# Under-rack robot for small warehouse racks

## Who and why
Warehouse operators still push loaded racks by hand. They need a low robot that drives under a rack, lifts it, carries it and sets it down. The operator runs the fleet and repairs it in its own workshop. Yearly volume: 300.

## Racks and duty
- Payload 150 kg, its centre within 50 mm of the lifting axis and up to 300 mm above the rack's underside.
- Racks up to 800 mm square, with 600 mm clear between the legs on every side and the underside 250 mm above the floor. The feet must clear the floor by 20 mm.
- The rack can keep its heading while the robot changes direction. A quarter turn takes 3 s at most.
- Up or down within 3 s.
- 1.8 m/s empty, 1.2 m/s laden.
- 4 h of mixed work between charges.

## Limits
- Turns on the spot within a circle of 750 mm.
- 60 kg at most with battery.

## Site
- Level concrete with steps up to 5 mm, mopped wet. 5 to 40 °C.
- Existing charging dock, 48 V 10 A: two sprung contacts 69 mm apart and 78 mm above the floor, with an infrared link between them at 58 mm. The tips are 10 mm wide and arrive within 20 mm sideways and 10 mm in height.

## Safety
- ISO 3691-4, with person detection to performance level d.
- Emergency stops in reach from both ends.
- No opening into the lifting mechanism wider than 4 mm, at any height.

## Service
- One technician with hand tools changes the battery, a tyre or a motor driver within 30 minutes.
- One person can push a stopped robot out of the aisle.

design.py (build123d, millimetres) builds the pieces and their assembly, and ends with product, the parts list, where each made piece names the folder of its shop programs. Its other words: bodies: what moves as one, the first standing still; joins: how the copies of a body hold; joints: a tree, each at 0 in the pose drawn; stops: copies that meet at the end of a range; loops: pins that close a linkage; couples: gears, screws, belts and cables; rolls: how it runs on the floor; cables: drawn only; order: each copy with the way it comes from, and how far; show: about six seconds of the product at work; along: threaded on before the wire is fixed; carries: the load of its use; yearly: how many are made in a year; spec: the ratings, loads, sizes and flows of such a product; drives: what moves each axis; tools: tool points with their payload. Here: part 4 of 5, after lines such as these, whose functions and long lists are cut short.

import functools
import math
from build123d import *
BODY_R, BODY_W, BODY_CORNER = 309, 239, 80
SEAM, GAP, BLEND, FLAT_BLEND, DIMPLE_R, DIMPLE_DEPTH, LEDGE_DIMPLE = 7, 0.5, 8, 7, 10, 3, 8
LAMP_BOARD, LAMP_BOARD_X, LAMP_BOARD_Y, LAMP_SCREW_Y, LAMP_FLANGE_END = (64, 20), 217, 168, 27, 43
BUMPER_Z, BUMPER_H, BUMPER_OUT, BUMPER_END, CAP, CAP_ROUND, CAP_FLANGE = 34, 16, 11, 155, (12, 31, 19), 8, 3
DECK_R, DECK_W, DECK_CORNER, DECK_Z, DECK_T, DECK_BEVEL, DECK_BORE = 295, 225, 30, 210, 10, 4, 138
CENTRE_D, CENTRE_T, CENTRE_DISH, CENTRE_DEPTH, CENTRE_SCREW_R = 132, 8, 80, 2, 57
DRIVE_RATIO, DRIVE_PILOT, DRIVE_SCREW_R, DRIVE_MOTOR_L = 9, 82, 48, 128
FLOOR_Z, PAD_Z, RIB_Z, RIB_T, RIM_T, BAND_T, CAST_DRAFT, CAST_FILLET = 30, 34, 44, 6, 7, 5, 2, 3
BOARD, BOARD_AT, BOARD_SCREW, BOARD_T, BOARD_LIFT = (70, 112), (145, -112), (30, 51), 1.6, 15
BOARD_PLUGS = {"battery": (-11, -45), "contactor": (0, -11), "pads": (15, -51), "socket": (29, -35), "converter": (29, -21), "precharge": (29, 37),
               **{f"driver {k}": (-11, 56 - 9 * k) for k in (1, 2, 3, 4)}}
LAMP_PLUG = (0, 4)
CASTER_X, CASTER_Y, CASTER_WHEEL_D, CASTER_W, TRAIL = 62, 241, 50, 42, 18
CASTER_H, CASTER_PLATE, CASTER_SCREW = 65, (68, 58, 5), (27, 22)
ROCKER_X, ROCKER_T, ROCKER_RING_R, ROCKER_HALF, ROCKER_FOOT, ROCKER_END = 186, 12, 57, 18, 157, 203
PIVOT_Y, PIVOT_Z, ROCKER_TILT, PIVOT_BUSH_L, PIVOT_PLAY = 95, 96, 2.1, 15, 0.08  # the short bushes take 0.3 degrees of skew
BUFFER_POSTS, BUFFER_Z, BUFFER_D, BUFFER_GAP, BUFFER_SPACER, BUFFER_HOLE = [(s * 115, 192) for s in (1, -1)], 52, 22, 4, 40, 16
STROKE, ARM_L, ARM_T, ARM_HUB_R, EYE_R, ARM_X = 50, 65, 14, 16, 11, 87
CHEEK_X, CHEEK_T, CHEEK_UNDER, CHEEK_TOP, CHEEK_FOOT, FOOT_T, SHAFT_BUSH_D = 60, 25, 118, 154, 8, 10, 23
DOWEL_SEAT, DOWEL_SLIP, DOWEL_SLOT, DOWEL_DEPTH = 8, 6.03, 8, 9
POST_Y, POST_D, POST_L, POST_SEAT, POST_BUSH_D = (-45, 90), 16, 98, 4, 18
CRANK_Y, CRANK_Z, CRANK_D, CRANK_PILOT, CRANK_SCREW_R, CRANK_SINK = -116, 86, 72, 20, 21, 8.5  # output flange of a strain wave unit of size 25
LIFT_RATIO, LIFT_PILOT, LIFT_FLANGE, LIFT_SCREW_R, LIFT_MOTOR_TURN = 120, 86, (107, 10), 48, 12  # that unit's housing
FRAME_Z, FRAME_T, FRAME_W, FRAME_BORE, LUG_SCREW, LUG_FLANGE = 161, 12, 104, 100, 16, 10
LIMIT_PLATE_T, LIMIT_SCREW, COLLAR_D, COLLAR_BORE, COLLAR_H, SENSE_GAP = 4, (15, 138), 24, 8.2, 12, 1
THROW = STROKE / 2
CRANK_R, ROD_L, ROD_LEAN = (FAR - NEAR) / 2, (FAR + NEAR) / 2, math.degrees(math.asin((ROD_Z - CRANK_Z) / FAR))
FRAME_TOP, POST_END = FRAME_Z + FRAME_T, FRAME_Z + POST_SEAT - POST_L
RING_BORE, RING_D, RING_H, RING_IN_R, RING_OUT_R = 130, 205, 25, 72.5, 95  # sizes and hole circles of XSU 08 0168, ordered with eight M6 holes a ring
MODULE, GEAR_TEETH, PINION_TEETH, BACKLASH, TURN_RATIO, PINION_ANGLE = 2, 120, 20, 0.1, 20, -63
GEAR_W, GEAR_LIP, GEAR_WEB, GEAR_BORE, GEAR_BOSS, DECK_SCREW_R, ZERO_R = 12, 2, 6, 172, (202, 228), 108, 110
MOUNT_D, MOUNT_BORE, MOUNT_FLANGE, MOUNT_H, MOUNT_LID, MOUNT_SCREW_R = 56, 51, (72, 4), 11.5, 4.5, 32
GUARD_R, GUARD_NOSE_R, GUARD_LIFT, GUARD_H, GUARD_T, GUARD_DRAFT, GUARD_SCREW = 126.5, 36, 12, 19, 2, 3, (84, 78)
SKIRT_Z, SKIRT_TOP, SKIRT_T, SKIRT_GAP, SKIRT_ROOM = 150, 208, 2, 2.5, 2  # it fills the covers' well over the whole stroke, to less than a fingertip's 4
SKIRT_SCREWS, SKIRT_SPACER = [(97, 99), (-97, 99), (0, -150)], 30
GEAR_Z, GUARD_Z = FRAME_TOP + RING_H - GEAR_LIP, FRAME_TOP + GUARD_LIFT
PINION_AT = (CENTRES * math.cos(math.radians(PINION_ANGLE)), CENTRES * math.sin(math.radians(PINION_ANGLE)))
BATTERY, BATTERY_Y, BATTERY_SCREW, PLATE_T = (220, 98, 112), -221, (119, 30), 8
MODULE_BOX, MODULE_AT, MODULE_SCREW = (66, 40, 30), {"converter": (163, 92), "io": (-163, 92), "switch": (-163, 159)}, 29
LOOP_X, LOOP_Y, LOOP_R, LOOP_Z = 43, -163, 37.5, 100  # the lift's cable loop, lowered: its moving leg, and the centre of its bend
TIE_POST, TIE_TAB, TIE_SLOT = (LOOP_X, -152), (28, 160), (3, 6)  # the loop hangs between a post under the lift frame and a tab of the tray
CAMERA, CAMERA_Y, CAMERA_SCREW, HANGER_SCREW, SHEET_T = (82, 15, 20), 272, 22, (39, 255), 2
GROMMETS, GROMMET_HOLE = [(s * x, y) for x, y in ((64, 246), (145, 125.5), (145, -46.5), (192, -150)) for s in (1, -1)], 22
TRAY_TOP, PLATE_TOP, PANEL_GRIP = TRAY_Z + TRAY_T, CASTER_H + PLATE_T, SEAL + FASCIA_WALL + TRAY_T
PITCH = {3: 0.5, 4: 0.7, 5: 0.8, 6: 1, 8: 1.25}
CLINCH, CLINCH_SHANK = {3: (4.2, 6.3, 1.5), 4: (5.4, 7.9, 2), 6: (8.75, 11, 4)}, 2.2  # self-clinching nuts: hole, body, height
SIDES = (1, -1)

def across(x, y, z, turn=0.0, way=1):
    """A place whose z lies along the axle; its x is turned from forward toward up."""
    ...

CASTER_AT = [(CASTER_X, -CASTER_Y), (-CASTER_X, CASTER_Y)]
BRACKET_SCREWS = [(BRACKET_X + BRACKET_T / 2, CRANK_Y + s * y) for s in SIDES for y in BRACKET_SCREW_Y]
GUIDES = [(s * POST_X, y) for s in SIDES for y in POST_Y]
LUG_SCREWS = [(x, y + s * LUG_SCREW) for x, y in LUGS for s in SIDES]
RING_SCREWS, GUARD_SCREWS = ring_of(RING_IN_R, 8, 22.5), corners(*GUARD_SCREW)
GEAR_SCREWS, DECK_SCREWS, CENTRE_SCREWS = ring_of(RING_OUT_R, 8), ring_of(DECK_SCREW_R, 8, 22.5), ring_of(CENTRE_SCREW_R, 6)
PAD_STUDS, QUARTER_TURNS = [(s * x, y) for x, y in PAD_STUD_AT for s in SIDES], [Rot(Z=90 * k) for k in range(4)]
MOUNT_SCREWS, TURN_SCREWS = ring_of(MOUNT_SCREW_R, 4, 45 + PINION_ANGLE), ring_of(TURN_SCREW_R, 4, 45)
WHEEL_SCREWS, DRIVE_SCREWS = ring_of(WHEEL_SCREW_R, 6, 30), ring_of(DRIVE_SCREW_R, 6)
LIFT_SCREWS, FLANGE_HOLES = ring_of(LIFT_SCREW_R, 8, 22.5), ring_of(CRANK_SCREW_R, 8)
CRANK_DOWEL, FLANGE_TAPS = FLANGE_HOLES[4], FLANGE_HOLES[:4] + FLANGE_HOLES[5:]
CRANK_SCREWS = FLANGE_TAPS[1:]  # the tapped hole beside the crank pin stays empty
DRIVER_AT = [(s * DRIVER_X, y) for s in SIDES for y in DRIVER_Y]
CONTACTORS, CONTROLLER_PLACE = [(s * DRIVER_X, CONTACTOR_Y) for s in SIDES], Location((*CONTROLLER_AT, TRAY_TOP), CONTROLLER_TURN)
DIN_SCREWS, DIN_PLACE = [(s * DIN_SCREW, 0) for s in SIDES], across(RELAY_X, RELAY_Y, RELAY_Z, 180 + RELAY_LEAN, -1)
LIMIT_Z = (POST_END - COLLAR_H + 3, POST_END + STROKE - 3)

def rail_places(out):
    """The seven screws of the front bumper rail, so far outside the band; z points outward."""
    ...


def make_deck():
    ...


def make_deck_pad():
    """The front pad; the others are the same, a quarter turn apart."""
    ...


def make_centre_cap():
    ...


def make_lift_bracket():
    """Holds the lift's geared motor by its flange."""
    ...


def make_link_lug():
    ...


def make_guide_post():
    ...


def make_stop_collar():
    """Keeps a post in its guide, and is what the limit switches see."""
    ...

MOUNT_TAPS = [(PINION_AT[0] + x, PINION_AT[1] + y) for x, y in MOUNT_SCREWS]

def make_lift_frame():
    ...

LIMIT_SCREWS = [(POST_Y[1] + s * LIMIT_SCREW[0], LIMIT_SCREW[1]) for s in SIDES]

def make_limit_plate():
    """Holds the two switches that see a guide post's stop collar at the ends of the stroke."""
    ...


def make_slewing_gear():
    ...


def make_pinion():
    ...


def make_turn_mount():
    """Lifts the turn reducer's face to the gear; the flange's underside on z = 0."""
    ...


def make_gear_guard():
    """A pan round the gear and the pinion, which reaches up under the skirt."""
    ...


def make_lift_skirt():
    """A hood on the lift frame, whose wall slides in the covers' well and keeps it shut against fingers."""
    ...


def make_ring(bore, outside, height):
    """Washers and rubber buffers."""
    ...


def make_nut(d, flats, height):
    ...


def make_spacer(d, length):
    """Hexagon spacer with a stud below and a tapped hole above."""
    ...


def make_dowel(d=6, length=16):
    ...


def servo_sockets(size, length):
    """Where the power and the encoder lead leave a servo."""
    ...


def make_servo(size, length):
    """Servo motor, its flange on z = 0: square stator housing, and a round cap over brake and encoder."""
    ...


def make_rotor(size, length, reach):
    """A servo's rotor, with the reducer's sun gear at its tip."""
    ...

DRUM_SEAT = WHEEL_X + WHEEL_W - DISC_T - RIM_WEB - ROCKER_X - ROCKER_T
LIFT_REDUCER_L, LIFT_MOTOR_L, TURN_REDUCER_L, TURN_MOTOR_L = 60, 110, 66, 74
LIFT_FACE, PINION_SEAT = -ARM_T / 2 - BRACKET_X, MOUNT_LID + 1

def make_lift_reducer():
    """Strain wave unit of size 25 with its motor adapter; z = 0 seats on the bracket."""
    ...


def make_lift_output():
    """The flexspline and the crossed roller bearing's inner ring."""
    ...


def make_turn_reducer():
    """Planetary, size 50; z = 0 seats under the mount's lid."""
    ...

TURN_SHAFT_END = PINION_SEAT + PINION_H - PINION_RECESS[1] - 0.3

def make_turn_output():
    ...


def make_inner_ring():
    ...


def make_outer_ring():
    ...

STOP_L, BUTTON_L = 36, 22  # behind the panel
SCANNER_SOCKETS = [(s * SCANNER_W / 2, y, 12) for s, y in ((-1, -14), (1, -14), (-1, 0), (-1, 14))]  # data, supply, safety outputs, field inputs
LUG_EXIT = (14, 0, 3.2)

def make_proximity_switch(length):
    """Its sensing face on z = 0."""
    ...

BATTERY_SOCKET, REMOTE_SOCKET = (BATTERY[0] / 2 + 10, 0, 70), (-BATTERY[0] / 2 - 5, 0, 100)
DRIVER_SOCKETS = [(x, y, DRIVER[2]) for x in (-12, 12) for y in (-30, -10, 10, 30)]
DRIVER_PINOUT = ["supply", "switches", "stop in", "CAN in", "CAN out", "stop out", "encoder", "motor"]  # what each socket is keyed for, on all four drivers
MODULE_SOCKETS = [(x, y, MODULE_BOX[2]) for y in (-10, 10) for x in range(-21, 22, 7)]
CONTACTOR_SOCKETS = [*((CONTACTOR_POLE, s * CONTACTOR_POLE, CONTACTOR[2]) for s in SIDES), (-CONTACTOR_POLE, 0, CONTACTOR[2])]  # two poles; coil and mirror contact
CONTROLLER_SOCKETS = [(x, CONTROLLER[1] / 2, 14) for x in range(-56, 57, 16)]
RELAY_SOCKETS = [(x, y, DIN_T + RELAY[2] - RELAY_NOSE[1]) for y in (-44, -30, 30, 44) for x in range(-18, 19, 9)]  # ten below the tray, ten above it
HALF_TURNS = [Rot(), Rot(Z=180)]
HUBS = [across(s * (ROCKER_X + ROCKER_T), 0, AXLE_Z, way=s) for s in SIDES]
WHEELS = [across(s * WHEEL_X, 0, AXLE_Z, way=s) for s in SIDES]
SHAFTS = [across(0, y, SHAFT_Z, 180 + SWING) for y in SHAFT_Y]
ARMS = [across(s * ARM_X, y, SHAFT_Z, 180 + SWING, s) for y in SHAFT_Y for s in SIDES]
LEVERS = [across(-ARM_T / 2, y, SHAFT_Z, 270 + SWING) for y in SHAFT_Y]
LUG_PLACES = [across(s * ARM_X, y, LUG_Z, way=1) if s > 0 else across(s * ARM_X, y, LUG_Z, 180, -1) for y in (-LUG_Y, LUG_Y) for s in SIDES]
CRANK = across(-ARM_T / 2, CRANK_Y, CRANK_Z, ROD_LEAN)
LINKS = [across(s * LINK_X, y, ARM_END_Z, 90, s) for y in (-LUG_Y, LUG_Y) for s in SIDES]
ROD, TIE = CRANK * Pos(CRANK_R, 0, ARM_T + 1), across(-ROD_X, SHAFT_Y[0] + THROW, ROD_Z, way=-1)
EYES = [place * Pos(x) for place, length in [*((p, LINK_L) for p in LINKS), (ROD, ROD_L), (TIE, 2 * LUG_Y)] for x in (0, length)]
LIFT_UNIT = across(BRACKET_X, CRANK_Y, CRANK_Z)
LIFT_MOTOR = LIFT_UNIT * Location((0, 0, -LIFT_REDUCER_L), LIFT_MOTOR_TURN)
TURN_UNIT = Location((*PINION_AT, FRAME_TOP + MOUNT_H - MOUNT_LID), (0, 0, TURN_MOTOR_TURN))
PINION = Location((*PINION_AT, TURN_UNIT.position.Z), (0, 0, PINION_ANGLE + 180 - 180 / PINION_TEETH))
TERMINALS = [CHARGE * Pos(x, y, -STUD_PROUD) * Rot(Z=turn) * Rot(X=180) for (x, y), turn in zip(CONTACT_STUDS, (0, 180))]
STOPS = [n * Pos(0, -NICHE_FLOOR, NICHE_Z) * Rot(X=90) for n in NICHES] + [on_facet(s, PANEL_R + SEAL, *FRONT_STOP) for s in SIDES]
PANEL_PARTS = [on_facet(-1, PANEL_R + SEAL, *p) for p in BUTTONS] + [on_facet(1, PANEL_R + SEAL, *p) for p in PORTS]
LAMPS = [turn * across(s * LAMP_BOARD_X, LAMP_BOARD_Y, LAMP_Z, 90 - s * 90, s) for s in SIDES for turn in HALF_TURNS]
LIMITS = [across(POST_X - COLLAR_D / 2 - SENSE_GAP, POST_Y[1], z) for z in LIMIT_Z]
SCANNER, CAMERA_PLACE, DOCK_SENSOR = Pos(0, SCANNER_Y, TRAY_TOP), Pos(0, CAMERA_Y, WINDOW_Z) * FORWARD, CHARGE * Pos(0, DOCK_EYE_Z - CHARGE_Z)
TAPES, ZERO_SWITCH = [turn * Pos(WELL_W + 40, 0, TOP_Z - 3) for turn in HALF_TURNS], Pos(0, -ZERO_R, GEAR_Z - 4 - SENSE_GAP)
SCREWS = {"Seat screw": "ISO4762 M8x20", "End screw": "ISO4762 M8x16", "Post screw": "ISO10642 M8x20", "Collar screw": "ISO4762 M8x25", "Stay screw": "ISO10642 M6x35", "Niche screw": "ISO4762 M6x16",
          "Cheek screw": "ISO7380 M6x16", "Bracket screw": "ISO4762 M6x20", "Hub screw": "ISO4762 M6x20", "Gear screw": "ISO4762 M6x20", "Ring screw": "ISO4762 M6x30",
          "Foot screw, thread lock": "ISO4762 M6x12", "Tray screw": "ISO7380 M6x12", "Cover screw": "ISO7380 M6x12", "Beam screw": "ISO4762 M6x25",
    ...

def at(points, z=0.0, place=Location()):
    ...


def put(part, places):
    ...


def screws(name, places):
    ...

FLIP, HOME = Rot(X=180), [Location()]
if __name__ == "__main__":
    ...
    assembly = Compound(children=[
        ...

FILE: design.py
        *put(make_dowel(5, 12), at([CRANK_DOWEL], DOWEL_SEAT - 12, CRANK)),  # Crank dowel
        *screws("Crank screw", at(CRANK_SCREWS, ARM_T - CRANK_SINK, CRANK)),  # Crank screw
        *put(make_lift_bracket(), [LIFT_UNIT]),  # Lift motor bracket
        *screws("Bracket screw", at(BRACKET_SCREWS, PAD_Z + FOOT_T)),  # Bracket screw
        *put(make_servo(60, LIFT_MOTOR_L), [LIFT_MOTOR]),  # Lift motor
        *put(make_rotor(60, LIFT_MOTOR_L, LIFT_REDUCER_L - 11), [LIFT_MOTOR]),  # Lift rotor
        *put(make_lift_reducer(), [LIFT_UNIT]),  # Lift reducer
        *put(make_lift_output(), [LIFT_UNIT * Rot(Z=ROD_LEAN)]),  # Lift reducer output
        *screws("Lift reducer screw", [p * FLIP for p in at(LIFT_SCREWS, -LIFT_FLANGE[1], LIFT_UNIT)]),  # Lift reducer screw
        *put(make_limit_plate(), [across(CHEEK_X - LIMIT_PLATE_T, 0, 0)]),  # Limit plate
        *screws("Limit plate screw", [across(CHEEK_X - LIMIT_PLATE_T, y, z, way=-1) for y, z in LIMIT_SCREWS]),  # Limit plate screw
        *put(make_proximity_switch(30), LIMITS),  # Limit switch
        *put(make_proximity_switch(40), [ZERO_SWITCH]),  # Zero switch
        *put(make_nut(8, 13, 4), [across(CHEEK_X - LIMIT_PLATE_T, POST_Y[1], z, way=-1) for z in LIMIT_Z] + [Pos(0, -ZERO_R, FRAME_Z - 4)]),  # Switch nut
        *put(make_lift_frame(), [Pos(Z=FRAME_Z)]),  # Lift frame
        *put(make_link_lug(), LUG_PLACES),  # Link lug
        *screws("Lug screw", at(LUG_SCREWS, FRAME_TOP)),  # Lug screw
        *put(make_guide_post(), at(GUIDES, POST_END)),  # Guide post
        *screws("Post screw", at(GUIDES, FRAME_TOP)),  # Post screw
        *put(make_stop_collar(), at(GUIDES, POST_END - COLLAR_H)),  # Stop collar
        *screws("Collar screw", [p * FLIP for p in at(GUIDES, POST_END - COLLAR_H)]),  # Collar screw

        *put(make_spacer(4, 40), [Pos(*TIE_POST, FRAME_Z) * FLIP]),  # Tie post
        *put(make_inner_ring(), [Pos(Z=FRAME_TOP)]),  # Slewing inner ring
        *put(make_outer_ring(), [Pos(Z=FRAME_TOP)]),  # Slewing outer ring
        *screws("Ring screw", at(RING_SCREWS, FRAME_TOP + RING_H - 7)),  # Ring screw
        *put(make_spacer(3, GUARD_LIFT), at(GUARD_SCREWS, FRAME_TOP)),  # Guard spacer
        *put(make_gear_guard(), [Pos(Z=GUARD_Z)]),  # Gear guard
        *put(make_ring(3.2, 7, 0.5), at(GUARD_SCREWS, GUARD_Z + GUARD_T)),  # Guard washer
        *screws("Guard screw", at(GUARD_SCREWS, GUARD_Z + GUARD_T + 0.5)),  # Guard screw
        *put(make_spacer(3, SKIRT_SPACER), at(SKIRT_SCREWS, FRAME_TOP)),  # Skirt spacer
        *put(make_lift_skirt(), [Pos(Z=SKIRT_Z)]),  # Lift skirt
        *put(make_ring(3.2, 9, 0.8), at(SKIRT_SCREWS, SKIRT_TOP - DIMPLE_DEPTH)),  # Skirt washer
        *screws("Skirt screw", at(SKIRT_SCREWS, SKIRT_TOP - DIMPLE_DEPTH + 0.8)),  # Skirt screw
        *put(make_slewing_gear(), [Pos(Z=GEAR_Z)]),  # Slewing gear
        *screws("Gear screw", at(GEAR_SCREWS, GEAR_Z + GEAR_LIP + GEAR_WEB)),  # Gear screw
        *screws("Zero flag screw, thread lock", [Pos(0, -ZERO_R, GEAR_Z) * FLIP]),  # Zero flag screw, thread lock
        *put(make_turn_mount(), at([PINION_AT], FRAME_TOP)),  # Turn motor mount
        *screws("Mount screw", at(MOUNT_TAPS, FRAME_TOP + MOUNT_FLANGE[1])),  # Mount screw
        *put(make_servo(40, TURN_MOTOR_L), [TURN_UNIT * Pos(Z=-TURN_REDUCER_L)]),  # Turn motor
        *put(make_rotor(40, TURN_MOTOR_L, TURN_REDUCER_L - 23), [TURN_UNIT * Pos(Z=-TURN_REDUCER_L)]),  # Turn rotor
        *put(make_turn_reducer(), [TURN_UNIT]),  # Turn reducer
        *put(make_turn_output(), [PINION]),  # Turn reducer output
        *screws("Turn reducer screw", at(TURN_SCREWS, MOUNT_LID, TURN_UNIT)),  # Turn reducer screw
        *put(make_pinion(), [PINION * Pos(Z=PINION_SEAT)]),  # Pinion
        *put(make_ring(4.3, 15, 1), [PINION * Pos(Z=TURN_SHAFT_END + 0.3)]),  # Pinion washer
        *screws("Pinion screw, thread lock", [PINION * Pos(Z=TURN_SHAFT_END + 1.3)]),  # Pinion screw, thread lock
        *put(make_deck(), [Pos(Z=DECK_Z)]),  # Deck
        *screws("Deck screw", at(DECK_SCREWS, DECK_Z + DECK_T)),  # Deck screw
        *put(make_deck_pad(), [turn * Pos(Z=DECK_Z + DECK_T) for turn in QUARTER_TURNS]),  # Deck pad
        *put(make_spacer(3, 40), at(CENTRE_SCREWS, FRAME_TOP)),  # Centre spacer
        *put(make_centre_cap(), [Pos(Z=FRAME_TOP + 40)]),  # Centre cap
        *screws("Centre screw", at(CENTRE_SCREWS, FRAME_TOP + 40 + CENTRE_T)),  # Centre screw
    ])


# ================================================================ Product

def n(name, *numbers):
    """Names of copies: n("Pin", 1, 2)."""
    return [f"{name}-{k}" for k in numbers or (1,)]


def run(name, last, first=1):
    return n(name, *range(first, last + 1))


def made(name, material, finish, **more):
    return {name: {"folder": name.lower().replace(" ", "_"), "material": material, "finish": finish, **more}}


def bought(name, what, finish, grams, material="steel", threads=()):
    return {name: {"bought": what, "finish": finish, "material": material, "grams": grams, **({"threads": list(threads)} if threads else {})}}


def thread(d, z0, z1, at=(0, 0), male=False, pitch=None):
    return {"male": male, "d": d, "pitch": pitch or PITCH[d], "from": [*at, z0], "to": [*at, z1]}


def spacer(name, d, length, grams):
    return bought(name, f"hexagon spacer M{d} x {length}, male-female", "zinc steel", grams, "steel", [thread(d, 0, -d - 4, male=True), thread(d, length, length - d - 6)])


def clinch_nut(name, d, grams):
    return bought(name, f"self-clinching nut M{d}, knurled", "zinc steel", grams, "steel", [thread(d, CLINCH_SHANK, -CLINCH[d][2])])


def step(copies, way=(0, 0, 1), travel=60):
    return {"put": copies, "from": list(way), "travel": travel}


def group(name, *steps):
    return {"group": name, "steps": list(steps)}


def outward(place, way=1):
    return [round(way * v, 4) for v in place.z_axis.direction]


def hinge(name, on, moves, place, axis=(1, 0, 0), **more):
    return {"name": name, "type": "hinge", "on": on, "moves": moves, "at": list(place), "axis": list(axis), **more}


ALU, SHEET_ALU, STEEL, C45, ALLOY = "aluminium 6061-T6", "aluminium 5052-H32", "structural steel S355", "steel C45", "alloy steel 42CrMo4"
WHEEL_UNIT = "wheel drive unit, 10.5 N m at 333 rpm: servo motor 48 V 400 W, 60 mm flange, with encoder and brake, on a planetary hub reducer 9:1"
LIFT_GEARED = ("lift geared motor, 120 N m peak, rated 60 at 25 rpm: servo motor 48 V 200 W, 60 mm flange, with absolute encoder and brake, "
               "on a strain wave reducer size 25, 120:1, with a crossed roller output bearing")
TURN_GEARED = "turn geared motor, 6 N m at 150 rpm: servo motor 48 V 100 W, 40 mm flange, with encoder and brake, on a planetary reducer size 50, 20:1"  # its shaft takes 800 N across, 1300 at rest; the pinion asks 300, and 890 at peak
SLEWING, CASTER = "sealed crossed roller slewing bearing 130 x 205 x 25, eight M6 holes in each ring", "twin-wheel swivel castor 50 mm, polyurethane, 150 kg"
STOP = "emergency stop button 22 mm, twist release, 2 NC, with guard collar"
# A scanner 60 square reaches PL b, but the brief asks PL d for detecting people. This plinth and deck have no room for one of 80 square, so the front must be redrawn before release
LIDAR = "safety laser scanner 60 x 60, 270 degrees, PL b, protective field 3 m, 16 field sets chosen by four inputs, two OSSD outputs, Ethernet, 24 V 4 W"
PROXIMITY = "inductive proximity switch M8 x 1, range 2 mm, 24 V, PNP"
PANEL_THREAD = [thread(19, 0, -BUTTON_L, male=True, pitch=1)]
DOWNWARD, RIGHT, LEFT, AHEAD, BEHIND = (0, 0, -1), (1, 0, 0), (-1, 0, 0), (0, 1, 0), (0, -1, 0)
HANDS = [(1, "right", RIGHT, LEFT), (2, "left", LEFT, RIGHT)]
LINK_NAMES = ["rear right link", "rear left link", "front right link", "front left link"]
PANEL_COPIES = ["Power button-1", "Push button-1", "Brake release button-1", "Service port-1", "Charge socket-1"]
LENSES = n("Right lamp lens", 1, 2) + n("Left lamp lens", 1, 2)

pieces = {
    **made("Chassis", "aluminium A356", "#262626 paint"),  # in temper T6
    **made("Floor plug", "rubber NBR", "black rubber"),
    **made("Rear cover", "ABS", "white plastic"), **made("Front cover", "ABS", "white plastic"), **made("Fascia", "ABS", "black plastic"),
    **made("Camera window", "acrylic", "#303034 plastic"), **made("Wheel arch", "ABS", "#2c2c2c plastic"), **made("Stop niche", "PA12", "black plastic"),
    **made("Light strip", "resin", "#55eeff plastic"), **made("Right lamp lens", "PC", "#55eeff plastic"), **made("Left lamp lens", "PC", "#55eeff plastic"),
    **made("Bumper rail", "aluminium 6063-T6", "aluminium"), **made("Bumper cap", "PA12", "#2c2c2c plastic"),
    **made("Charge carrier", "phenolic laminate", "#5cc221 plastic"), **made("Charge pad", "brass C360", "brass"), **made("Charge bracket", SHEET_ALU, "black paint"),
    **made("Battery plate", ALU, "aluminium"), **made("Electronics tray", SHEET_ALU, "aluminium"), **made("Camera hanger", SHEET_ALU, "aluminium"),
    **made("Power board", "FR4", "green plastic"), **made("Lamp board", "FR4", "white plastic"),
    **made("Pivot seat", ALU, "aluminium"), **made("Pivot pin", ALLOY, "blackened steel"), **made("Rocker arm", ALU, "aluminium"), **made("Rocker beam", ALU, "aluminium"),
    **made("Wheel rim", ALU, "#8e9093 aluminium"), **made("Tread", "rubber NR", "#77777a rubber"), **made("Wheel disc", ALU, "#8e9093 aluminium"),
    **made("Lift cheek", ALU, "aluminium"), **made("Cheek stay", ALU, "aluminium"), **made("Lift shaft", ALLOY, "steel"), **made("Lift arm", C45, "blackened steel"), **made("Lift lever", C45, "blackened steel"),
    **made("Link pin", ALLOY, "steel"), **made("Lever pin", ALLOY, "steel"),
    **made("Lift link", STEEL, "zinc steel"), **made("Connecting rod", STEEL, "zinc steel"), **made("Tie rod", STEEL, "zinc steel"),
    **made("Crank", C45, "blackened steel"), **made("Lift motor bracket", ALU, "aluminium"), **made("Limit plate", ALU, "aluminium", threads=[thread(8, 0, LIMIT_PLATE_T, (POST_Y[1], z), pitch=1) for z in LIMIT_Z]),
    **made("Lift frame", ALU, "aluminium", threads=[thread(8, 0, FRAME_T, (0, -ZERO_R), pitch=1)]), **made("Link lug", C45, "blackened steel"), **made("Guide post", ALLOY, "steel"), **made("Stop collar", C45, "blackened steel"),
    **made("Slewing gear", C45, "blackened steel"), **made("Pinion", ALLOY, "blackened steel"), **made("Turn motor mount", ALU, "aluminium"), **made("Gear guard", "ABS", "black plastic"), **made("Lift skirt", "ABS", "black plastic"),
    **made("Deck", ALU, "#dcdde4 aluminium"), **made("Deck pad", "rubber NBR", "#858585 rubber"), **made("Centre cap", ALU, "#f0f0f4 aluminium"),

    **{name: {"bought": size, **({"finish": "stainless steel"} if name.split()[0] in ("Wheel", "Charge", "Centre") else {})} for name, size in SCREWS.items()},
    "Cover washer": {"bought": "ISO7089 M6"}, "Niche washer": {"bought": "ISO7089 M6"}, "Arch washer": {"bought": "ISO7089 M4"}, "Guard washer": {"bought": "ISO7089 M3"}, "Lamp screw": {"bought": "TAPPING 2.2x6.5"}, "Clip": {"bought": "DIN6799 9"},
    "Cheek dowel": {"bought": "ISO2338 6x16"}, "Seat dowel": {"bought": "ISO2338 6x16"}, "Beam dowel": {"bought": "ISO2338 5x12"}, "Crank dowel": {"bought": "ISO2338 5x12"}, "Switch nut": {"bought": "ISO4035 M8x1"},
    **bought("End washer", "washer DIN 9021 8.4 x 24 x 2", "zinc steel", 6), **bought("Pinion washer", "washer 4.3 x 15 x 1", "zinc steel", 1),
    **bought("Key", "parallel key DIN 6885 B 6 x 6 x 14", "steel", 4), **bought("Lever key", "parallel key DIN 6885 B 6 x 6 x 36", "steel", 10),
    **bought("Pivot bush", "flanged plain bush 20 x 23 x 16.5, PTFE on steel", "bronze", 16), **bought("Shaft bush", "flanged plain bush 20 x 23 x 25, PTFE on steel", "bronze", 22),
    **bought("Guide bush", "flanged plain bush 16 x 18 x 36, PTFE on steel", "bronze", 16), **bought("Link bush", "flanged plain bush 12 x 14 x 9, PTFE on steel", "bronze", 4),
    **spacer("Tray spacer", 6, 90, 55), **spacer("Cover spacer", 6, 70, 43), **spacer("Ledge spacer", 6, 20, 12), **spacer("Board spacer", 3, 15, 3), **spacer("Centre spacer", 3, 40, 8), **spacer("Guard spacer", 3, GUARD_LIFT, 2),
    **spacer("Skirt spacer", 3, SKIRT_SPACER, 6), **bought("Skirt washer", "washer DIN 9021 3.2 x 9 x 0.8", "zinc steel", 0.3),
    **clinch_nut("Ledge clinch nut", 6, 3), **clinch_nut("Unit clinch nut", 4, 0.8), **clinch_nut("Charge clinch nut", 4, 0.8), **clinch_nut("Scanner clinch nut", 3, 0.4),
    **spacer("Buffer spacer", 6, BUFFER_SPACER, 25), **spacer("Front tray spacer", 6, 30, 18), **spacer("Tie post", 4, 40, 12), **bought("Buffer washer", "washer DIN 440 6.6 x 22 x 2", "zinc steel", 5),
    **bought("Lower buffer", "hollow rubber buffer 22 x 12 x 9, polyurethane of 90 Shore A", "black rubber", 3, "rubber"), **bought("Upper buffer", "hollow rubber buffer 22 x 12 x 11, polyurethane of 90 Shore A", "black rubber", 4, "rubber"),
    **bought("Drive motor", WHEEL_UNIT, "black paint", 1150), **bought("Drive rotor", WHEEL_UNIT, "steel", 450),
    **bought("Wheel reducer", WHEEL_UNIT, "steel", 1050, threads=[thread(6, 0, 10, p) for p in DRIVE_SCREWS]),
    **bought("Wheel drum", WHEEL_UNIT, "blackened steel", 850, threads=[thread(4, DRUM_SEAT, DRUM_SEAT - 8, p) for p in WHEEL_SCREWS]),
    **bought("Lift motor", LIFT_GEARED, "black paint", 950), **bought("Lift rotor", LIFT_GEARED, "steel", 350), **bought("Lift reducer", LIFT_GEARED, "#30507a paint", 1200),
    **bought("Lift reducer output", LIFT_GEARED, "steel", 600, threads=[thread(8, LIFT_FACE, LIFT_FACE - 13, p) for p in FLANGE_TAPS]),
    **bought("Turn motor", TURN_GEARED, "black paint", 430), **bought("Turn rotor", TURN_GEARED, "steel", 120),
    **bought("Turn reducer", TURN_GEARED, "#30507a paint", 620, threads=[thread(4, 0, -10, p) for p in TURN_SCREWS]),
    **bought("Turn reducer output", TURN_GEARED, "steel", 110, threads=[thread(4, TURN_SHAFT_END, TURN_SHAFT_END - 11)]),
    **bought("Slewing inner ring", SLEWING, "steel", 1550), **bought("Slewing outer ring", SLEWING, "steel", 1750, threads=[thread(6, RING_H, 1, p) for p in GEAR_SCREWS]),
    **bought("Caster plate", CASTER, "zinc steel", 190),
    **bought("Caster fork", CASTER, "zinc steel", 120), **bought("Caster wheel", CASTER, "#555557 plastic", 130, "polyurethane"),
    **bought("Bumper", "safety edge, contact bumper of D section, 2 NC, with lead", "#56575a plastic", 95, "rubber"),
    **bought("Emergency stop switch", STOP, "chrome", 45, "plastic", [thread(22, 0, -STOP_L, male=True, pitch=1)]), **bought("Emergency stop button", STOP, "#d42a26 plastic", 10, "plastic"),
    **bought("Stop nut", "panel nut M22 x 1", "zinc steel", 6, threads=[thread(22, 0, 4, pitch=1)]), **bought("Panel nut", "panel nut M19 x 1", "zinc steel", 3, threads=[thread(19, 0, 3, pitch=1)]),
    **bought("Push button", "metal push button 19 mm with lit ring, 24 V", "chrome", 18, threads=PANEL_THREAD),
    **bought("Power button", "latching metal push button 19 mm with lit ring, 1 NO", "chrome", 18, threads=PANEL_THREAD),
    **bought("Brake release button", "latching metal push button 19 mm with lit ring, 24 V, 1 NO and 1 NC", "chrome", 18, threads=PANEL_THREAD),
    **bought("Service port", "USB panel socket 19 mm", "#77787a plastic", 15, "plastic", PANEL_THREAD),
    **bought("Charge socket", "touch-proof panel socket 19 mm for a hand charger, 2 poles, 60 V 10 A", "#77787a plastic", 15, "plastic", PANEL_THREAD),
    **bought("Scanner base", LIDAR, "#2f8fd8 paint", 170, "aluminium"), **bought("Scanner window", LIDAR, "black plastic", 40, "PC"), **bought("Scanner cap", LIDAR, "#a4a6aa paint", 40, "aluminium"),
    **bought("Depth camera", "depth camera 5 V 2 W, USB", "black plastic", 60, "aluminium", [thread(3, 0, 6, (s * CAMERA_SCREW, 0)) for s in SIDES]),
    **bought("Docking sensor", "infrared docking transceiver 24 V", "#3a3a3c plastic", 4, "plastic"),
    **bought("Ring terminal", "ring terminal DIN 46234 4-6", "tin", 1.5, "copper"), **bought("Terminal washer", "conical spring washer M4, 4.3 x 7.8 x 1", "zinc steel", 0.3),
    **bought("Pad washer", "washer DIN 7349 4.3 x 12 x 1.6", "zinc steel", 1.2), **bought("LED tape", "LED tape 24 V 1 W, 5 mm", "white plastic", 1, "plastic"),
    **bought("Limit switch", PROXIMITY, "chrome", 12, threads=[thread(8, 0, -30, male=True, pitch=1)]), **bought("Zero switch", PROXIMITY + ", long", "chrome", 15, threads=[thread(8, 0, -40, male=True, pitch=1)]),
    **bought("Cable trunking", "self-adhesive mini trunking 25 x 16 with lid, 80 long", "white plastic", 10, "PVC"), **bought("Grommet", "open grommet for a hole of 22 in a panel of 3", "black rubber", 3, "rubber"),
    **bought("Speaker", "loudspeaker 50 mm, 8 ohm 3 W", "black plastic", 50, "plastic"),
    **bought("Battery", "lithium battery pack 48 V 15 Ah in an aluminium case, with BMS protection, fuse, remote main switch, shunt and thermistor", "#24468c paint", 4600, "aluminium"),
    **bought("Servo driver", "servo driver 48 V 15 A, 45 A peak, CANopen, with 24 V logic, safe stop 1 with two ramps, safe torque off, encoder output, brake output with forced release and two switch inputs", "black paint", 280, "aluminium"),
    **bought("Contactor", "DC contactor 80 V 50 A, breaks 200 A, with blow-out magnets, mirror contact and suppressed coil 24 V", "black plastic", 130, "plastic"),
    **bought("Converter", "DC-DC converter 48 V to 24 V 100 W", "aluminium", 130, "aluminium"), **bought("IO module", "I/O module 24 V, CANopen, with eight inputs, and lamp, speaker and relay outputs", "#4a4d52 plastic", 70, "plastic"),
    **bought("Safety relay", "configurable safety relay 45 x 101 x 120 for a DIN rail, 24 V, two channels, speed monitor for two wheels, delayed and field select outputs, manual reset, PL d", "yellow plastic", 350, "plastic"),
    **bought("DIN rail", "top hat rail EN 60715 35 x 7.5, 55 long", "zinc steel", 18), **bought("End bracket", "snap-on end bracket for a DIN rail, 5 wide", "#77787a plastic", 5, "plastic"),
    **bought("Network switch", "Ethernet switch with Wi-Fi client 24 V 3 W", "#4a4d52 plastic", 80, "plastic"),
    **bought("Controller", "navigation controller 24 V 15 W with inertial sensor, CAN and Ethernet", "#3a3d42 paint", 550, "aluminium"),
}

bodies = {
    "chassis": ["Chassis-1"],
    "rocker": ["Rocker beam-1", "Caster plate-2", *run("Rocker arm", 2), *run("Beam dowel", 4), *run("Beam screw", 4), *run("Front caster screw", 4), *run("Pivot pin", 2), *n("End washer", 5, 6), *n("End screw", 5, 6),
               *run("Drive motor", 2), *run("Wheel reducer", 2), *run("Hub screw", 12)],
    **{f"{hand} wheel": [f"Tread-{k}", f"Wheel rim-{k}", f"Wheel disc-{k}", f"Wheel drum-{k}", *run("Wheel screw", 6 * k, 6 * k - 5)] for k, hand, *_ in HANDS},
    **{f"{hand} rotor": [f"Drive rotor-{k}"] for k, hand, *_ in HANDS},
    "rear fork": ["Caster fork-1"], "front fork": ["Caster fork-2"], "rear caster wheel": ["Caster wheel-1"], "front caster wheel": ["Caster wheel-2"],
    "crank": ["Crank-1", "Lift reducer output-1", "Link pin-10", "Clip-9", "Crank dowel-1", *run("Crank screw", 6)], "lift rotor": ["Lift rotor-1"],
    "connecting rod": ["Connecting rod-1", *n("Link bush", 9, 10)], "tie rod": ["Tie rod-1", *n("Link bush", 11, 12)],
    "rear shaft": ["Lift shaft-1", "Lever pin-1", *n("Link pin", 1, 2), *n("Clip", 1, 3, 10, 11), *n("End washer", 1, 2), *n("End screw", 1, 2), *n("Lift arm", 1, 2), *n("Key", 1, 2), "Lift lever-1", "Lever key-1", *n("Set screw", 1, 2, 5)],
    "front shaft": ["Lift shaft-2", *n("Link pin", 3, 4, 5), *n("Clip", 5, 7, 12), *n("End washer", 3, 4), *n("End screw", 3, 4), *n("Lift arm", 3, 4), *n("Key", 3, 4), "Lift lever-2", "Lever key-2", *n("Set screw", 3, 4, 6)],
    **{name: [f"Lift link-{k}", *n("Link bush", 2 * k - 1, 2 * k)] for k, name in enumerate(LINK_NAMES, 1)},
    "lift frame": ["Lift frame-1", *run("Link lug", 4), *run("Lug screw", 8), *run("Link pin", 9, 6), *n("Clip", 2, 4, 6, 8), *run("Guide post", 4), *run("Post screw", 4), *run("Stop collar", 4), *run("Collar screw", 4),
                   "Slewing inner ring-1", "Tie post-1", *run("Ring screw", 8), "Gear guard-1", *(c for p in ("spacer", "washer", "screw") for c in run(f"Guard {p}", 4) + run(f"Skirt {p}", 3)), "Lift skirt-1",
                   "Turn motor mount-1", *run("Mount screw", 4), "Turn motor-1", "Turn reducer-1", *run("Turn reducer screw", 4),
                   "Zero switch-1", "Switch nut-3", "Centre cap-1", *run("Centre spacer", 6), *run("Centre screw", 6)],
    "pinion": ["Pinion-1", "Turn reducer output-1", "Pinion washer-1", "Pinion screw, thread lock-1"], "turn rotor": ["Turn rotor-1"],
    "deck": ["Deck-1", "Slewing gear-1", "Slewing outer ring-1", "Zero flag screw, thread lock-1", *run("Gear screw", 8), *run("Deck screw", 8), *run("Deck pad", 4)],
}

ON_SHAFTS, KEYS = run("Lift arm", 4) + run("Lift lever", 2), run("Key", 4) + run("Lever key", 2)
PIN_SEATS = [*run("Lift arm", 4), "Lift lever-2", *run("Link lug", 4), "Crank-1"]
BUSHED = [*run("Lift link", 4), "Connecting rod-1", "Tie rod-1"]
CLIP_PINS = [*n("Link pin", 1, 6, 2, 7, 3, 8, 4, 9, 10), "Lever pin-1", "Lever pin-1", "Link pin-5"]
UNDER_NUTS, TOP_NUTS, TAB_NUTS = run("Ledge clinch nut", 2) + run("Unit clinch nut", 24) + run("Scanner clinch nut", 4), n("Unit clinch nut", 25, 26), n("Unit clinch nut", 27, 28)
ON_RAIL = ["End bracket-2", "Safety relay-1", "End bracket-1"]
joins = [
    *([f"Link pin-{k}", seat, "press"] for k, seat in enumerate(PIN_SEATS, 1)), ["Lever pin-1", "Lift lever-1", "press"], ["Crank dowel-1", "Crank-1", "press"],
    *([f"Link bush-{k + 1}", BUSHED[k // 2], "press"] for k in range(12)), *([f"Clip-{k}", pin, "snap"] for k, pin in enumerate(CLIP_PINS, 1)),
    *([f"{part}-{k + 1}", f"Lift cheek-{k // 2 + 1}", "press"] for part in ("Shaft bush", "Guide bush") for k in range(4)),
    *([key, f"Lift shaft-{shaft}", "press"] for key, shaft in zip(KEYS, (1, 1, 2, 2, 1, 2))),
    *([dowel, "Chassis-1", "press"] for dowel in run("Cheek dowel", 4) + run("Seat dowel", 4)), *([f"Beam dowel-{k + 1}", f"Rocker arm-{k // 2 + 1}", "press"] for k in range(4)),
    *([nut, "Electronics tray-1", "press"] for nut in UNDER_NUTS + TOP_NUTS + TAB_NUTS), *([nut, "Charge bracket-1", "press"] for nut in run("Charge clinch nut", 4)),
    *([pad, "Deck-1", "snap"] for pad in run("Deck pad", 4)), ["Camera window-1", "Fascia-1", "glue"], ["Docking sensor-1", "Charge carrier-1", "glue"],
    *([lens, f"{end} cover-1", "glue"] for lens, end in zip(LENSES, ("Front", "Rear") * 2)), *([cap, "Chassis-1", "glue"] for cap in run("Bumper cap", 4)),
    *([stopper, "Chassis-1", "snap"] for stopper in run("Floor plug", 4)),
    *([duct, "Chassis-1", "glue"] for duct in run("Cable trunking", 2)), *([ring, "Electronics tray-1", "snap"] for ring in run("Grommet", len(GROMMETS))), *([unit, "DIN rail-1", "snap"] for unit in ON_RAIL),
    *(join for k in (1, 2) for join in ([f"Pivot bush-{k}", f"Pivot seat-{k}", "press"], [f"Pivot pin-{k}", f"Rocker arm-{k}", "press"], [f"Tread-{k}", f"Wheel rim-{k}", "overmould"],
                                        [f"Light strip-{k}", "Rear cover-1", "glue"], [f"LED tape-{k}", f"Light strip-{k}", "glue"],
                                        [f"Bumper-{k}", f"Bumper rail-{k}", "glue"], [f"Lower buffer-{k}", "Chassis-1", "glue"], [f"Upper buffer-{k}", f"Buffer washer-{k}", "glue"])),
]

UPRIGHT = (0, 0, 1)

joints = [
    hinge("rocker", "chassis", "rocker", (0, PIVOT_Y, PIVOT_Z), range=[-ROCKER_TILT, ROCKER_TILT], holds_by="load"),
    *(hinge(f"{hand} {part}", "rocker", f"{hand} {part}", WHEELS[k - 1].position) for k, hand, *_ in HANDS for part in ("wheel", "rotor")),
    *(hinge(f"{end} swivel", on, f"{end} fork", (x, y, CASTER_H), UPRIGHT) for end, on, (x, y) in zip(("rear", "front"), ("chassis", "rocker"), CASTER_AT)),
    *(hinge(f"{end} caster wheel", f"{end} fork", f"{end} caster wheel", (x, y - TRAIL, CASTER_WHEEL_D / 2)) for end, (x, y) in zip(("rear", "front"), CASTER_AT)),
    hinge("lift crank", "chassis", "crank", CRANK.position, range=[0, 180]), hinge("lift rotor", "chassis", "lift rotor", CRANK.position),
    hinge("connecting rod", "crank", "connecting rod", ROD.position),
    *(hinge(f"{end} shaft", "chassis", f"{end} shaft", place.position) for end, place in zip(("rear", "front"), SHAFTS)),
    hinge("tie rod", "rear shaft", "tie rod", TIE.position),
    *(hinge(name, f"{name.split()[0]} shaft", name, place.position) for name, place in zip(LINK_NAMES, LINKS)),
    {"name": "lift", "type": "slide", "on": "chassis", "moves": "lift frame", "at": [0, 0, FRAME_Z], "axis": list(UPRIGHT), "range": [0, STROKE]},
    hinge("deck turn", "lift frame", "deck", (0, 0, GEAR_Z), UPRIGHT),
    hinge("pinion", "lift frame", "pinion", PINION.position, UPRIGHT), hinge("turn rotor", "lift frame", "turn rotor", PINION.position, UPRIGHT),
]

loops = [{"between": pair, "at": list(place.position), "axis": list(RIGHT)} for pair, place in
         [(["connecting rod", "rear shaft"], EYES[9]), (["tie rod", "front shaft"], EYES[11]), *(([name, "lift frame"], EYES[2 * k + 1]) for k, name in enumerate(LINK_NAMES))]]

couples = [
    *({"follows": f"{hand} rotor", "drive": f"{hand} wheel", "ratio": -DRIVE_RATIO, "between": [f"Drive rotor-{k}", f"Wheel drum-{k}"], "unit": True} for k, hand, *_ in HANDS),
    {"follows": "lift rotor", "drive": "lift crank", "ratio": LIFT_RATIO, "between": ["Lift rotor-1", "Lift reducer output-1"], "unit": True},
    {"follows": "pinion", "drive": "deck turn", "ratio": -GEAR_TEETH / PINION_TEETH, "between": ["Pinion-1", "Slewing gear-1"]},
    {"follows": "turn rotor", "drive": "pinion", "ratio": TURN_RATIO, "between": ["Turn rotor-1", "Turn reducer output-1"], "unit": True},
]

drives = [
    *({"joint": f"{hand} wheel", "by": [f"Drive motor-{k}", f"Drive rotor-{k}"], "rated": 10.5, "peak": 31, "speed": 1390, "brake": True} for k, hand, *_ in HANDS),  # 2.0 m/s
    {"joint": "lift crank", "by": ["Lift motor-1", "Lift rotor-1"], "rated": 60, "peak": 120, "speed": 90, "brake": True},  # 50 mm in 2 s
    {"joint": "deck turn", "by": ["Turn motor-1", "Turn rotor-1"], "rated": 34, "peak": 100, "speed": 90, "brake": True},
]


def fit_lamp(k):
    way = outward(LAMPS[k - 1], -1)
    return [group(f"lamp {k}", step([LENSES[k - 1]]), step([f"Lamp board-{k}"], way, 20), step(n("Lamp screw", 2 * k - 1, 2 * k), way, 20)), step([f"@lamp {k}"], way, 40)]


def fit_stop(k):
    return [step([f"Emergency stop switch-{k}", f"Emergency stop button-{k}"], outward(STOPS[k - 1])), step([f"Stop nut-{k}"], outward(STOPS[k - 1], -1), 40)]


def bushed(k):
    """A link or rod, its two bushes pressed in, pushed onto its pins and clipped."""
    place = EYES[2 * k - 1]
    away = {5: [[0, -60, 0], [0, 0, 130]], 6: [[0, 0, 25], [0, 160, 0], [0, 0, 100]]}.get(k, [[0, 0, 120]])
    return [group(f"link {k}", step([BUSHED[k - 1]]), step(n("Link bush", 2 * k - 1, 2 * k), outward(place, -1), 20)),
            {"put": [f"@link {k}"], "path": [outward(place, 16), *away]}, step(n("Clip", 2 * k - 1, 2 * k), travel=16)]


def pinned(k, pin):
    """An arm or a lever with its pin pressed in."""
    return group(f"arm {k}", step([ON_SHAFTS[k - 1]]), step([pin], outward((ARMS + LEVERS)[k - 1], -1 if k <= len(ARMS) else 1), 40))


def set_screw(k):
    return step([f"Set screw-{k}"], [-round(v, 4) for v in (ARMS + LEVERS)[k - 1].x_axis.direction], 12)


def key_in(k):
    return step([KEYS[k - 1]], [round(v, 4) for v in (ARMS + LEVERS)[k - 1].x_axis.direction], 10)


order = [
    step(["Chassis-1"]), step(run("Cheek dowel", 4) + run("Seat dowel", 4) + ["Speaker-1"] + run("Buffer spacer", 2) + run("Board spacer", 4) + run("Cable trunking", 2)), step(run("Speaker screw", 4) + run("Lower buffer", 2)),
    # Rocker with both drive units and the front caster
    *(group(f"{hand} arm", step([f"Rocker arm-{k}"]), step([f"Pivot pin-{k}"], out), step(n("Beam dowel", 2 * k - 1, 2 * k), DOWNWARD, 20),
            step([f"{p}-{k}" for p in ("Wheel reducer", "Wheel drum", "Drive motor", "Drive rotor")], out, 160), step(run("Hub screw", 6 * k, 6 * k - 5), inward, 30)) for k, hand, out, inward in HANDS),
    group("rocker", step(["Rocker beam-1"]), step(["@right arm"]), step(["@left arm"]), step(run("Beam screw", 4), DOWNWARD),
          *(s for k, hand, out, inward in HANDS for s in (group(f"{hand} seat", step([f"Pivot seat-{k}"]), step([f"Pivot bush-{k}"], out, 30)), step([f"@{hand} seat"], inward, 30),
                                                          step([f"End washer-{k + 4}"], inward, 20), step([f"End screw-{k + 4}"], inward, 20))),
          step(["Caster plate-2", "Caster fork-2", "Caster wheel-2"], DOWNWARD), step(run("Front caster screw", 4), DOWNWARD)),
    step(["@rocker"], travel=120), step(run("Seat screw", 4), travel=100),
    *(s for k in (1, 2) for s in (group(f"buffer {k}", step([f"Buffer washer-{k}"]), step([f"Upper buffer-{k}"], DOWNWARD)), step([f"@buffer {k}"]))), step(run("Front tray spacer", 2)),
    step(["Power board-1"]), step(run("Board screw", 4)),
    # Lift linkage
    *(group(f"{hand} cheek", step([f"Lift cheek-{k}"]), step(n("Shaft bush", 2 * k - 1, 2 * k), out, 30), step(n("Guide bush", 2 * k - 1, 2 * k))) for k, hand, out, _ in HANDS),
    *(group(f"shaft {k}", step([f"Lift shaft-{k}"]), key_in(k + 4), pinned(k + 4, pin), step([f"@arm {k + 4}"], RIGHT, 120), set_screw(k + 4)) for k, pin in ((1, "Lever pin-1"), (2, "Link pin-5"))),
    group("linkage", step(["@right cheek"]), step(["Limit plate-1"], LEFT), step(run("Limit plate screw", 2), LEFT), step(run("Limit switch", 2), LEFT), step(run("Switch nut", 2), LEFT),
          step(["@shaft 1"], LEFT), step(["@shaft 2"], LEFT), step(["@left cheek"], LEFT),
          *(s for k in (1, 2, 3, 4) for way in [outward(ARMS[k - 1])] for s in (key_in(k), pinned(k, f"Link pin-{k}"), step([f"@arm {k}"], way, 30), step([f"End washer-{k}"], way, 20), step([f"End screw-{k}"], way, 30), set_screw(k)))),
    step(["@linkage"], travel=150), step(run("Cheek screw", 8), travel=130),
    group("lift drive", step(["Lift motor bracket-1"]), step(["Lift reducer-1", "Lift reducer output-1", "Lift motor-1", "Lift rotor-1"], LEFT), step(run("Lift reducer screw", 8), LEFT, 30),
          group("crank", step(["Crank-1"]), step(["Link pin-10", "Crank dowel-1"], LEFT, 40)), step(["@crank"], RIGHT, 20), step(run("Crank screw", 6), RIGHT, 30)),
    {"put": ["@lift drive"], "path": [[0, 0, 1], [0, -20, 0], [0, 0, 150]]}, step(run("Bracket screw", 4), travel=130), *bushed(5), *bushed(6),
    step(run("Cheek stay", 2)), step(n("Stay screw", 1, 2), RIGHT, 40), step(n("Stay screw", 3, 4), LEFT, 40),
    # Lift frame with the deck's drive
    group("lift frame", step(["Lift frame-1"]), step(run("Guide post", 4), DOWNWARD), step(run("Post screw", 4)),
          *(s for k in (1, 2, 3, 4) for s in (group(f"lug {k}", step([f"Link lug-{k}"]), step([f"Link pin-{k + 5}"], outward(LUG_PLACES[k - 1], -1), 40)), step([f"@lug {k}"], DOWNWARD))), step(run("Lug screw", 8)),
          step(["Tie post-1"], DOWNWARD), step(["Turn motor mount-1"] + run("Centre spacer", 6) + run("Guard spacer", 4) + run("Skirt spacer", 3)), step(run("Mount screw", 4)),
          step(["Turn reducer-1", "Turn reducer output-1", "Turn motor-1", "Turn rotor-1"], DOWNWARD), step(run("Turn reducer screw", 4)), step(["Pinion-1"]), step(["Pinion washer-1"]), step(["Pinion screw, thread lock-1"]),
          step(["Zero switch-1"], DOWNWARD), step(["Switch nut-3"], DOWNWARD), step(["Slewing inner ring-1", "Slewing outer ring-1"]), step(run("Ring screw", 8)),
          step(["Gear guard-1"]), step(run("Guard washer", 4)), step(run("Guard screw", 4)),
          group("gear", step(["Slewing gear-1"]), step(["Zero flag screw, thread lock-1"], DOWNWARD)), step(["@gear"]), step(run("Gear screw", 8))),
    step(["@lift frame"], travel=150), step(run("Stop collar", 4), DOWNWARD), step(run("Collar screw", 4), DOWNWARD, 70), step(run("Floor plug", 4), DOWNWARD), *(s for k in (1, 2, 3, 4) for s in bushed(k)),
    # Power
    group("charge plate", step(["Charge carrier-1"]), step(run("Charge pad", 2), BEHIND), step(["Docking sensor-1"], BEHIND), step(run("Pad washer", 4), AHEAD), step(run("Pad screw, thread lock", 4), AHEAD),
          step(run("Ring terminal", 2), AHEAD), step(run("Terminal washer", 2), AHEAD), step(run("Terminal screw", 2), AHEAD),
          step(["Charge bracket-1"], AHEAD), step(run("Charge clinch nut", 4), AHEAD), step(run("Charge screw", 4), BEHIND)),
    step(["@charge plate"]), step(run("Foot screw, thread lock", 2)),
    step(["Battery plate-1"], travel=150), step(run("Plate screw", 4)), step(["Caster plate-1", "Caster fork-1", "Caster wheel-1"], DOWNWARD), step(run("Rear caster screw", 4), DOWNWARD),
    step(["Battery-1"], travel=150), step(run("Battery screw, thread lock", 4)),
    *(s for k in (1, 2) for s in (group(f"stop {k}", step([f"Stop niche-{k}"]), *fit_stop(k)), step([f"@stop {k}"]))), step(run("Niche washer", 4)), step(run("Niche screw", 4)),
    # Tray with the electronics and the fascia
    step(run("Tray spacer", 4), travel=110),
    group("tray", step(["Electronics tray-1"]), step(UNDER_NUTS, DOWNWARD, 10), step(TOP_NUTS), step(TAB_NUTS, RIGHT, 10),
          group("camera", step(["Camera hanger-1"]), step(["Depth camera-1"], AHEAD), step(run("Camera screw", 2), BEHIND)),
          step(["@camera"], DOWNWARD), step(run("Hanger screw, thread lock", 2), DOWNWARD), step(["Fascia-1"], AHEAD), step(["Camera window-1"], AHEAD), *fit_stop(3), *fit_stop(4),
          *(s for k, (copy, place) in enumerate(zip(PANEL_COPIES, PANEL_PARTS), 1) for s in (step([copy], outward(place), 40), step([f"Panel nut-{k}"], outward(place, -1), 25))),
          step(["DIN rail-1"], LEFT, 20), step(run("Unit screw, thread lock", 2), LEFT, 20), *({"put": [unit], "path": [[-10, 0, 0], [0, -90, 0]]} for unit in ON_RAIL),
          step(run("Grommet", len(GROMMETS))), step(run("Servo driver", 4) + run("Contactor", 2) + ["Converter-1", "IO module-1", "Network switch-1"]), step(run("Unit screw, thread lock", 20, 3)),
          step(["Scanner base-1", "Scanner window-1", "Scanner cap-1"]), step(run("Scanner screw", 4), travel=80)),
    step(["@tray"], travel=200), step(run("Tray screw", 2) + run("Cover spacer", 6) + run("Ledge spacer", 2)), step(["Controller-1"]), step(n("Unit screw, thread lock", 21, 22), travel=80),
    step(run("Wheel arch", 2), travel=200), step(run("Arch washer", 8), travel=20), step(run("Arch screw", 8), travel=30),
    *(s for k, hand, out, _ in HANDS for s in (group(f"{hand} wheel", step([f"Wheel rim-{k}"]), {"put": [f"Tread-{k}"], "in_place": "poured"}), step([f"@{hand} wheel"], out),
                                               step([f"Wheel disc-{k}"], out), step(run("Wheel screw", 6 * k, 6 * k - 5), out, 40))),
    # Bumpers and covers, once the harness is plugged in; the front cover comes down over the scanner
    *(s for k, way in ((1, AHEAD), (2, BEHIND)) for s in (step([f"Bumper rail-{k}"], way, 200), *(step([f"Rail screw-{7 * k - 6 + i}"], outward(HALF_TURNS[k - 1] * p), 20) for i, p in enumerate(rail_places(0))), step([f"Bumper-{k}"], way, 200))),
    step(n("Bumper cap", 1, 4), RIGHT), step(n("Bumper cap", 2, 3), LEFT),
    group("rear cover", step(["Rear cover-1"]), *fit_lamp(2), *fit_lamp(4), step(run("Light strip", 2), AHEAD), step(run("LED tape", 2), DOWNWARD, 20)),
    {"put": ["@rear cover"], "path": [[0, 0, STROKE], [0, -330, 0]]},
    group("front cover", step(["Front cover-1"]), *fit_lamp(1), *fit_lamp(3)), {"put": ["@front cover"], "path": [[0, 0, STROKE], [0, 330, 0]]}, step(run("Cover washer", 8)), step(run("Cover screw", 8)),
    # Skirt, centred in the covers' well, and deck
    step(["Lift skirt-1"], travel=80), step(run("Skirt washer", 3)), step(run("Skirt screw", 3)),
    step(["Deck-1"]), step(run("Deck screw", 8)), step(run("Deck pad", 4) + ["Centre cap-1"]), step(run("Centre screw", 6)),
]


def plug(place, point=(0, 0, 0), way=(0, 0, 1), body="chassis"):
    """Where a lead leaves a part, and which way."""
    return body, (place * Pos(*point)).position, (place * Pos(*way)).position - place.position


def driver(k, socket):
    return plug(Pos(*DRIVER_AT[k - 1], TRAY_TOP + 5), DRIVER_SOCKETS[DRIVER_PINOUT.index(socket)])


def module(name, socket):
    return plug(Pos(*MODULE_AT[name], TRAY_TOP + 5), MODULE_SOCKETS[socket])


def controller(socket):
    return plug(CONTROLLER_PLACE * Pos(Y=5), CONTROLLER_SOCKETS[socket], AHEAD)


def relay(socket):
    return plug(DIN_PLACE * Pos(Z=5), RELAY_SOCKETS[socket])


def power(name, x=0.0, y=0.0):
    return plug(Pos(*BOARD_AT, PAD_Z + BOARD_LIFT + BOARD_T + 10) * Pos(x, y), BOARD_PLUGS[name])


def contactor(k, socket):
    return plug(Pos(*CONTACTORS[k - 1], TRAY_TOP + 5) * HALF_TURNS[k - 1], CONTACTOR_SOCKETS[socket])


def scanner(socket):
    side = math.copysign(1, SCANNER_SOCKETS[socket][0])
    return plug(SCANNER * Pos(4 * side), SCANNER_SOCKETS[socket], (side, 0, 0))


def moving_leg(offset):
    """Where a cable of the lift's loop starts to bend, below its tie on the post."""
    return plug(Pos(LOOP_X, LOOP_Y + offset, LOOP_Z), body="lift frame")


def fixed_leg(offset):
    """Where it is straight at any height of the lift, below its tie on the tray's tab."""
    return plug(Pos(LOOP_X + 2 * LOOP_R, LOOP_Y + offset, LOOP_Z + THROW))


def battery(offset):
    return plug(Pos(0, BATTERY_Y + offset, PLATE_TOP), BATTERY_SOCKET, RIGHT)


def motor(k, socket):
    """The power or encoder socket of the motor that driver k feeds."""
    place, size, length, body = [(TURN_UNIT * Pos(Z=-TURN_REDUCER_L), 40, TURN_MOTOR_L, "lift frame"), (HUBS[0] * Pos(Z=-ROCKER_T), 60, DRIVE_MOTOR_L, "rocker"),
                                 (LIFT_MOTOR, 60, LIFT_MOTOR_L, "chassis"), (HUBS[1] * Pos(Z=-ROCKER_T), 60, DRIVE_MOTOR_L, "rocker")][k - 1]
    return plug(place, servo_sockets(size, length)[socket], RIGHT, body)


def behind(place, length, body="chassis"):
    return plug(place, (0, 0, -length), DOWNWARD, body)


def lamp(k):
    return plug(LAMPS[k - 1], (LAMP_PLUG[0], LAMP_BOARD[1] / 2, -2.5), AHEAD)


def edge_lead(turn):
    """A bumper's lead leaves its end inside the cap, and turns in through the band."""
    return plug(turn, (BODY_W + CAP[0] / 2, BUMPER_END, BUMPER_Z + 1), BEHIND)


def lead(d, colour, start, out, turns, into, end, riding=1):
    """A cable that runs straight out of one plug, through its turns and straight into the other, with bends of 3.6 d.
    The first so many bends are tied to the body of the first plug; the cable hangs free from there to the next."""
    line = [start[1], start[1] + start[2] * out, *map(Vector, turns), end[1] + end[2] * into, end[1]]
    points = [(start[0], start[1], start[2])]
    for k, (a, b, c) in enumerate(zip(line, line[1:], line[2:])):
        u, v = (b - a).normalized(), (c - b).normalized()
        half, body = math.radians(u.get_angle(v)) / 2, start[0] if k < riding else end[0]
        if half > 0.02:
            cut, rise = 3.6 * d * math.tan(half), 3.6 * d * (1 / math.cos(half) - 1)
            bend = [(b - u * cut, u), (b + (v - u).normalized() * rise, (u + v).normalized()), (b + v * cut, v)]
            points += [(body, *p) for p in (bend if half > 0.4 else bend[::2]) if min((p[0] - q).length for q in (points[-1][1], end[1])) > d / 3]
    points.append((end[0], end[1], -end[2]))
    return {"d": d, "finish": f"{colour} plastic", "through": [[body, [round(x, 2) for x in p], [round(x, 3) for x in way]] for body, p, way in points]}


def looped(on_frame, on_chassis):
    """One cable that hangs in a U between the two legs. Its bend rolls along it at 7.5 d or more as the lift moves, and its ends stay 75 to 79 apart."""
    return {**on_frame, "through": on_frame["through"] + on_chassis["through"]}


# Supply rails
#   48 V battery: 15 Ah pack, 25 A with all four motors at their rating; 6 mm2 leads, 30 A fuse on the power board. The latching power button
#     works the pack's own main switch: with it out, everything beyond the pack's socket is dead and nothing drains it
#   48 V drives: through contactor 1, which the safety relay holds in and whose mirror contact it reads before every reset. The IO module
#     precharges the rail for two seconds through the board's relay. Each driver has its own fuse and lead: wheels 8.3 A, fuse 15 A, 2 x 1.5 mm2;
#     lift 4.2 A, fuse 7.5 A, and turn 2.1 A, fuse 5 A, both 2 x 1 mm2. Peak torque is given only below half speed, within these fuses
#   48 V charge: the two pads, 10 A on 2.5 mm2 through a 15 A fuse and contactor 2, which the IO module closes once the docking sensor answers.
#     The robot doesn't leave the dock until the mirror contact shows it open
#   48 V hand charge: the touch-proof socket in the fascia, 5 A on 2 x 1 mm2 through a 7.5 A fuse and no contact, so that it wakes a flat pack
#   24 V controls: converter of 100 W, 4 A, behind a 5 A fuse; the CAN cables carry it on to the drivers' logic and brake outputs
#   5 V USB from the controller to the camera and the service port
# Driver 1 turns the deck, 2 the right wheel, 3 the lift crank, 4 the left wheel. Each has an orange cable to its motor's three phases
# and spring brake, and a green one to its encoder. The zero switch ends on driver 1.
# The scanner's two safety outputs, the four stop buttons, both bumpers, the reset and the brake release end on the safety relay, two channels each,
# and so do the lift's two limit switches, which tell it together whether a rack is carried.
# On a stop the relay opens the stop request in the drivers' yellow leads, and each ramps down by itself (safe stop 1): at 1.2 m/s2, or at 0.8 with the lift raised.
# At standstill, and after 2.1 s at the latest, it shuts off their torque and the brakes fall in. A stop button or a bumper also drops contactor 1 and needs the reset;
# after a broken field the robot goes on by itself. The relay's lead to the IO module reports the stop and the reset, which starts the precharge,
# and contactor 1 closes when that is reported done.
# The relay reads both wheels' speed and direction from their drivers, holds them to these limits, and picks the scanner's field through its four inputs.
# The ways to a stop allow 0.1 s to respond:
#   ahead, lift down: to 2.0 m/s, 1.9 m in a field of 2.5; to 1.0 m/s, 0.52 m in 0.8; to 0.3 m/s, 0.07 m in 0.25
#   ahead, lift raised: to 1.5 m/s, 1.6 m in a field of 2.0; to 0.8 m/s, 0.48 m in 0.8; 0.4 m/s2 sideways in bends. These fields are as wide as the rack and leave its legs out
#   under a rack, at the controller's request: to 0.3 m/s, in a field 0.25 long and as wide as the body, which passes between the legs
#   in reverse, onto the dock, and after a reset away from a pressed bumper: 0.05 m/s, 6.0 mm, within the bumper's 8, and only while
#     the limit switches show the lift down; a raised rack is set down first
# The brake release keeps the torque off and feeds the two wheel brakes, so that the robot can be pushed; the lift's brake stays in.
# The lamps, the LED tapes, the speaker and the docking sensor end on the IO module, the camera and the service port on the controller. There is no fan.
# Cables pass the tray in its eight grommets, and elsewhere keep 4 from its cut edges. They cross the lift's bay in the trunking on the floor, ahead of the relay
# or on the battery; elsewhere they are bundled and tied to adhesive mounts. The wheel motors' cables leave the rocker beside its pivot.
# The ties, their mounts and the cables' plugs are left out
cables = [
    lead(5, "red", battery(-12), 18, [(138, -214, 93)], 13, power("battery", 3.6)),  # battery plus
    lead(5, "black", battery(0), 20, [(146, -230, 109)], 15, power("battery", -3.6)),  # battery minus
    lead(5, "red", power("contactor", 0, -3.6), 15, [(187, -149, 119), (184, -172, 188)], 18, contactor(1, 1)),  # to the drives' contactor
    lead(5, "red", power("contactor", 0, 3.6), 9, [(189, -154, 112), (196, -163, 188)], 20, contactor(1, 0)),  # from the drives' contactor
    looped(lead(5, "orange", motor(1, 0), 19, [(104, -148, 150), (79, -159, 150)], 50, moving_leg(4.5)),
           lead(5, "orange", fixed_leg(4.5), 50, [(132, -130, 183)], 19, driver(1, "motor"))),  # turn motor
    looped(lead(4, "green", motor(1, 1), 23, [(108, -152, 140)], 43, moving_leg(0)),
           lead(4, "green", fixed_leg(0), 50, [(147, -148, 177)], 17, driver(1, "encoder"))),  # turn encoder
    looped(lead(3, "grey", behind(ZERO_SWITCH, 40, "lift frame"), 12, [(0, -166, 139)], 39, moving_leg(-3.5)),
           lead(3, "grey", fixed_leg(-3.5), 53, [], 11, driver(1, "switches"))),  # zero switch
    lead(6, "orange", motor(2, 0), 7, [(143, 123, 115), (166, 112, 187)], 22, driver(2, "motor")),  # right motor
    lead(4, "green", motor(2, 1), 15, [(140, 123, 112), (140, 118, 164), (148, 60, 183)], 18, driver(2, "encoder")),  # right encoder
    lead(6, "orange", motor(4, 0), 6, [(-143, 123, 110), (-143, 115, 166)], 36, driver(4, "motor")),  # left motor
    lead(4, "green", motor(4, 1), 7, [(-149, 120, 103), (-147, 121, 170), (-151, 64, 183)], 13, driver(4, "encoder")),  # left encoder
    lead(6, "orange", motor(3, 0), 16, [(-150, -49, 114), (-142, -31, 195)], 26, driver(3, "motor")),  # lift motor
    lead(4, "green", motor(3, 1), 8, [(-148, -41, 117), (-137, -37, 177), (-136, -71, 182)], 14, driver(3, "encoder")),  # lift encoder
    lead(5.7, "red", power("driver 1"), 10, [(147, -43, 126), (143, -48, 190)], 28, driver(1, "supply")),  # turn driver supply
    lead(6.3, "red", power("driver 2"), 6, [(149, -49, 126), (153, -63, 193)], 24, driver(2, "supply")),  # right driver supply
    lead(5.7, "red", power("driver 3"), 21, [(125, -52, 81), (120, -27, 43), (101, -8, 42), (-100, -8, 42), (-139, -39, 43), (-141, -45, 155), (-141, -43, 186)], 22, driver(3, "supply")),  # lift driver supply
    lead(6.3, "red", power("driver 4"), 26, [(129, -46, 87), (128, -29, 36), (93, -4, 36), (-94, -4, 36), (-133, -45, 36), (-148, -55, 188)], 24, driver(4, "supply")),  # left driver supply
    lead(4, "black", plug(TERMINALS[0], LUG_EXIT, RIGHT), 2, [(120, -271, 78)], 15, power("pads", -2.5)),  # charge minus
    lead(4, "red", plug(TERMINALS[1], LUG_EXIT, RIGHT), 5, [(-114, -271, 118), (-114, -198, 179)], 17, contactor(2, 0)),  # charge plus to its contactor
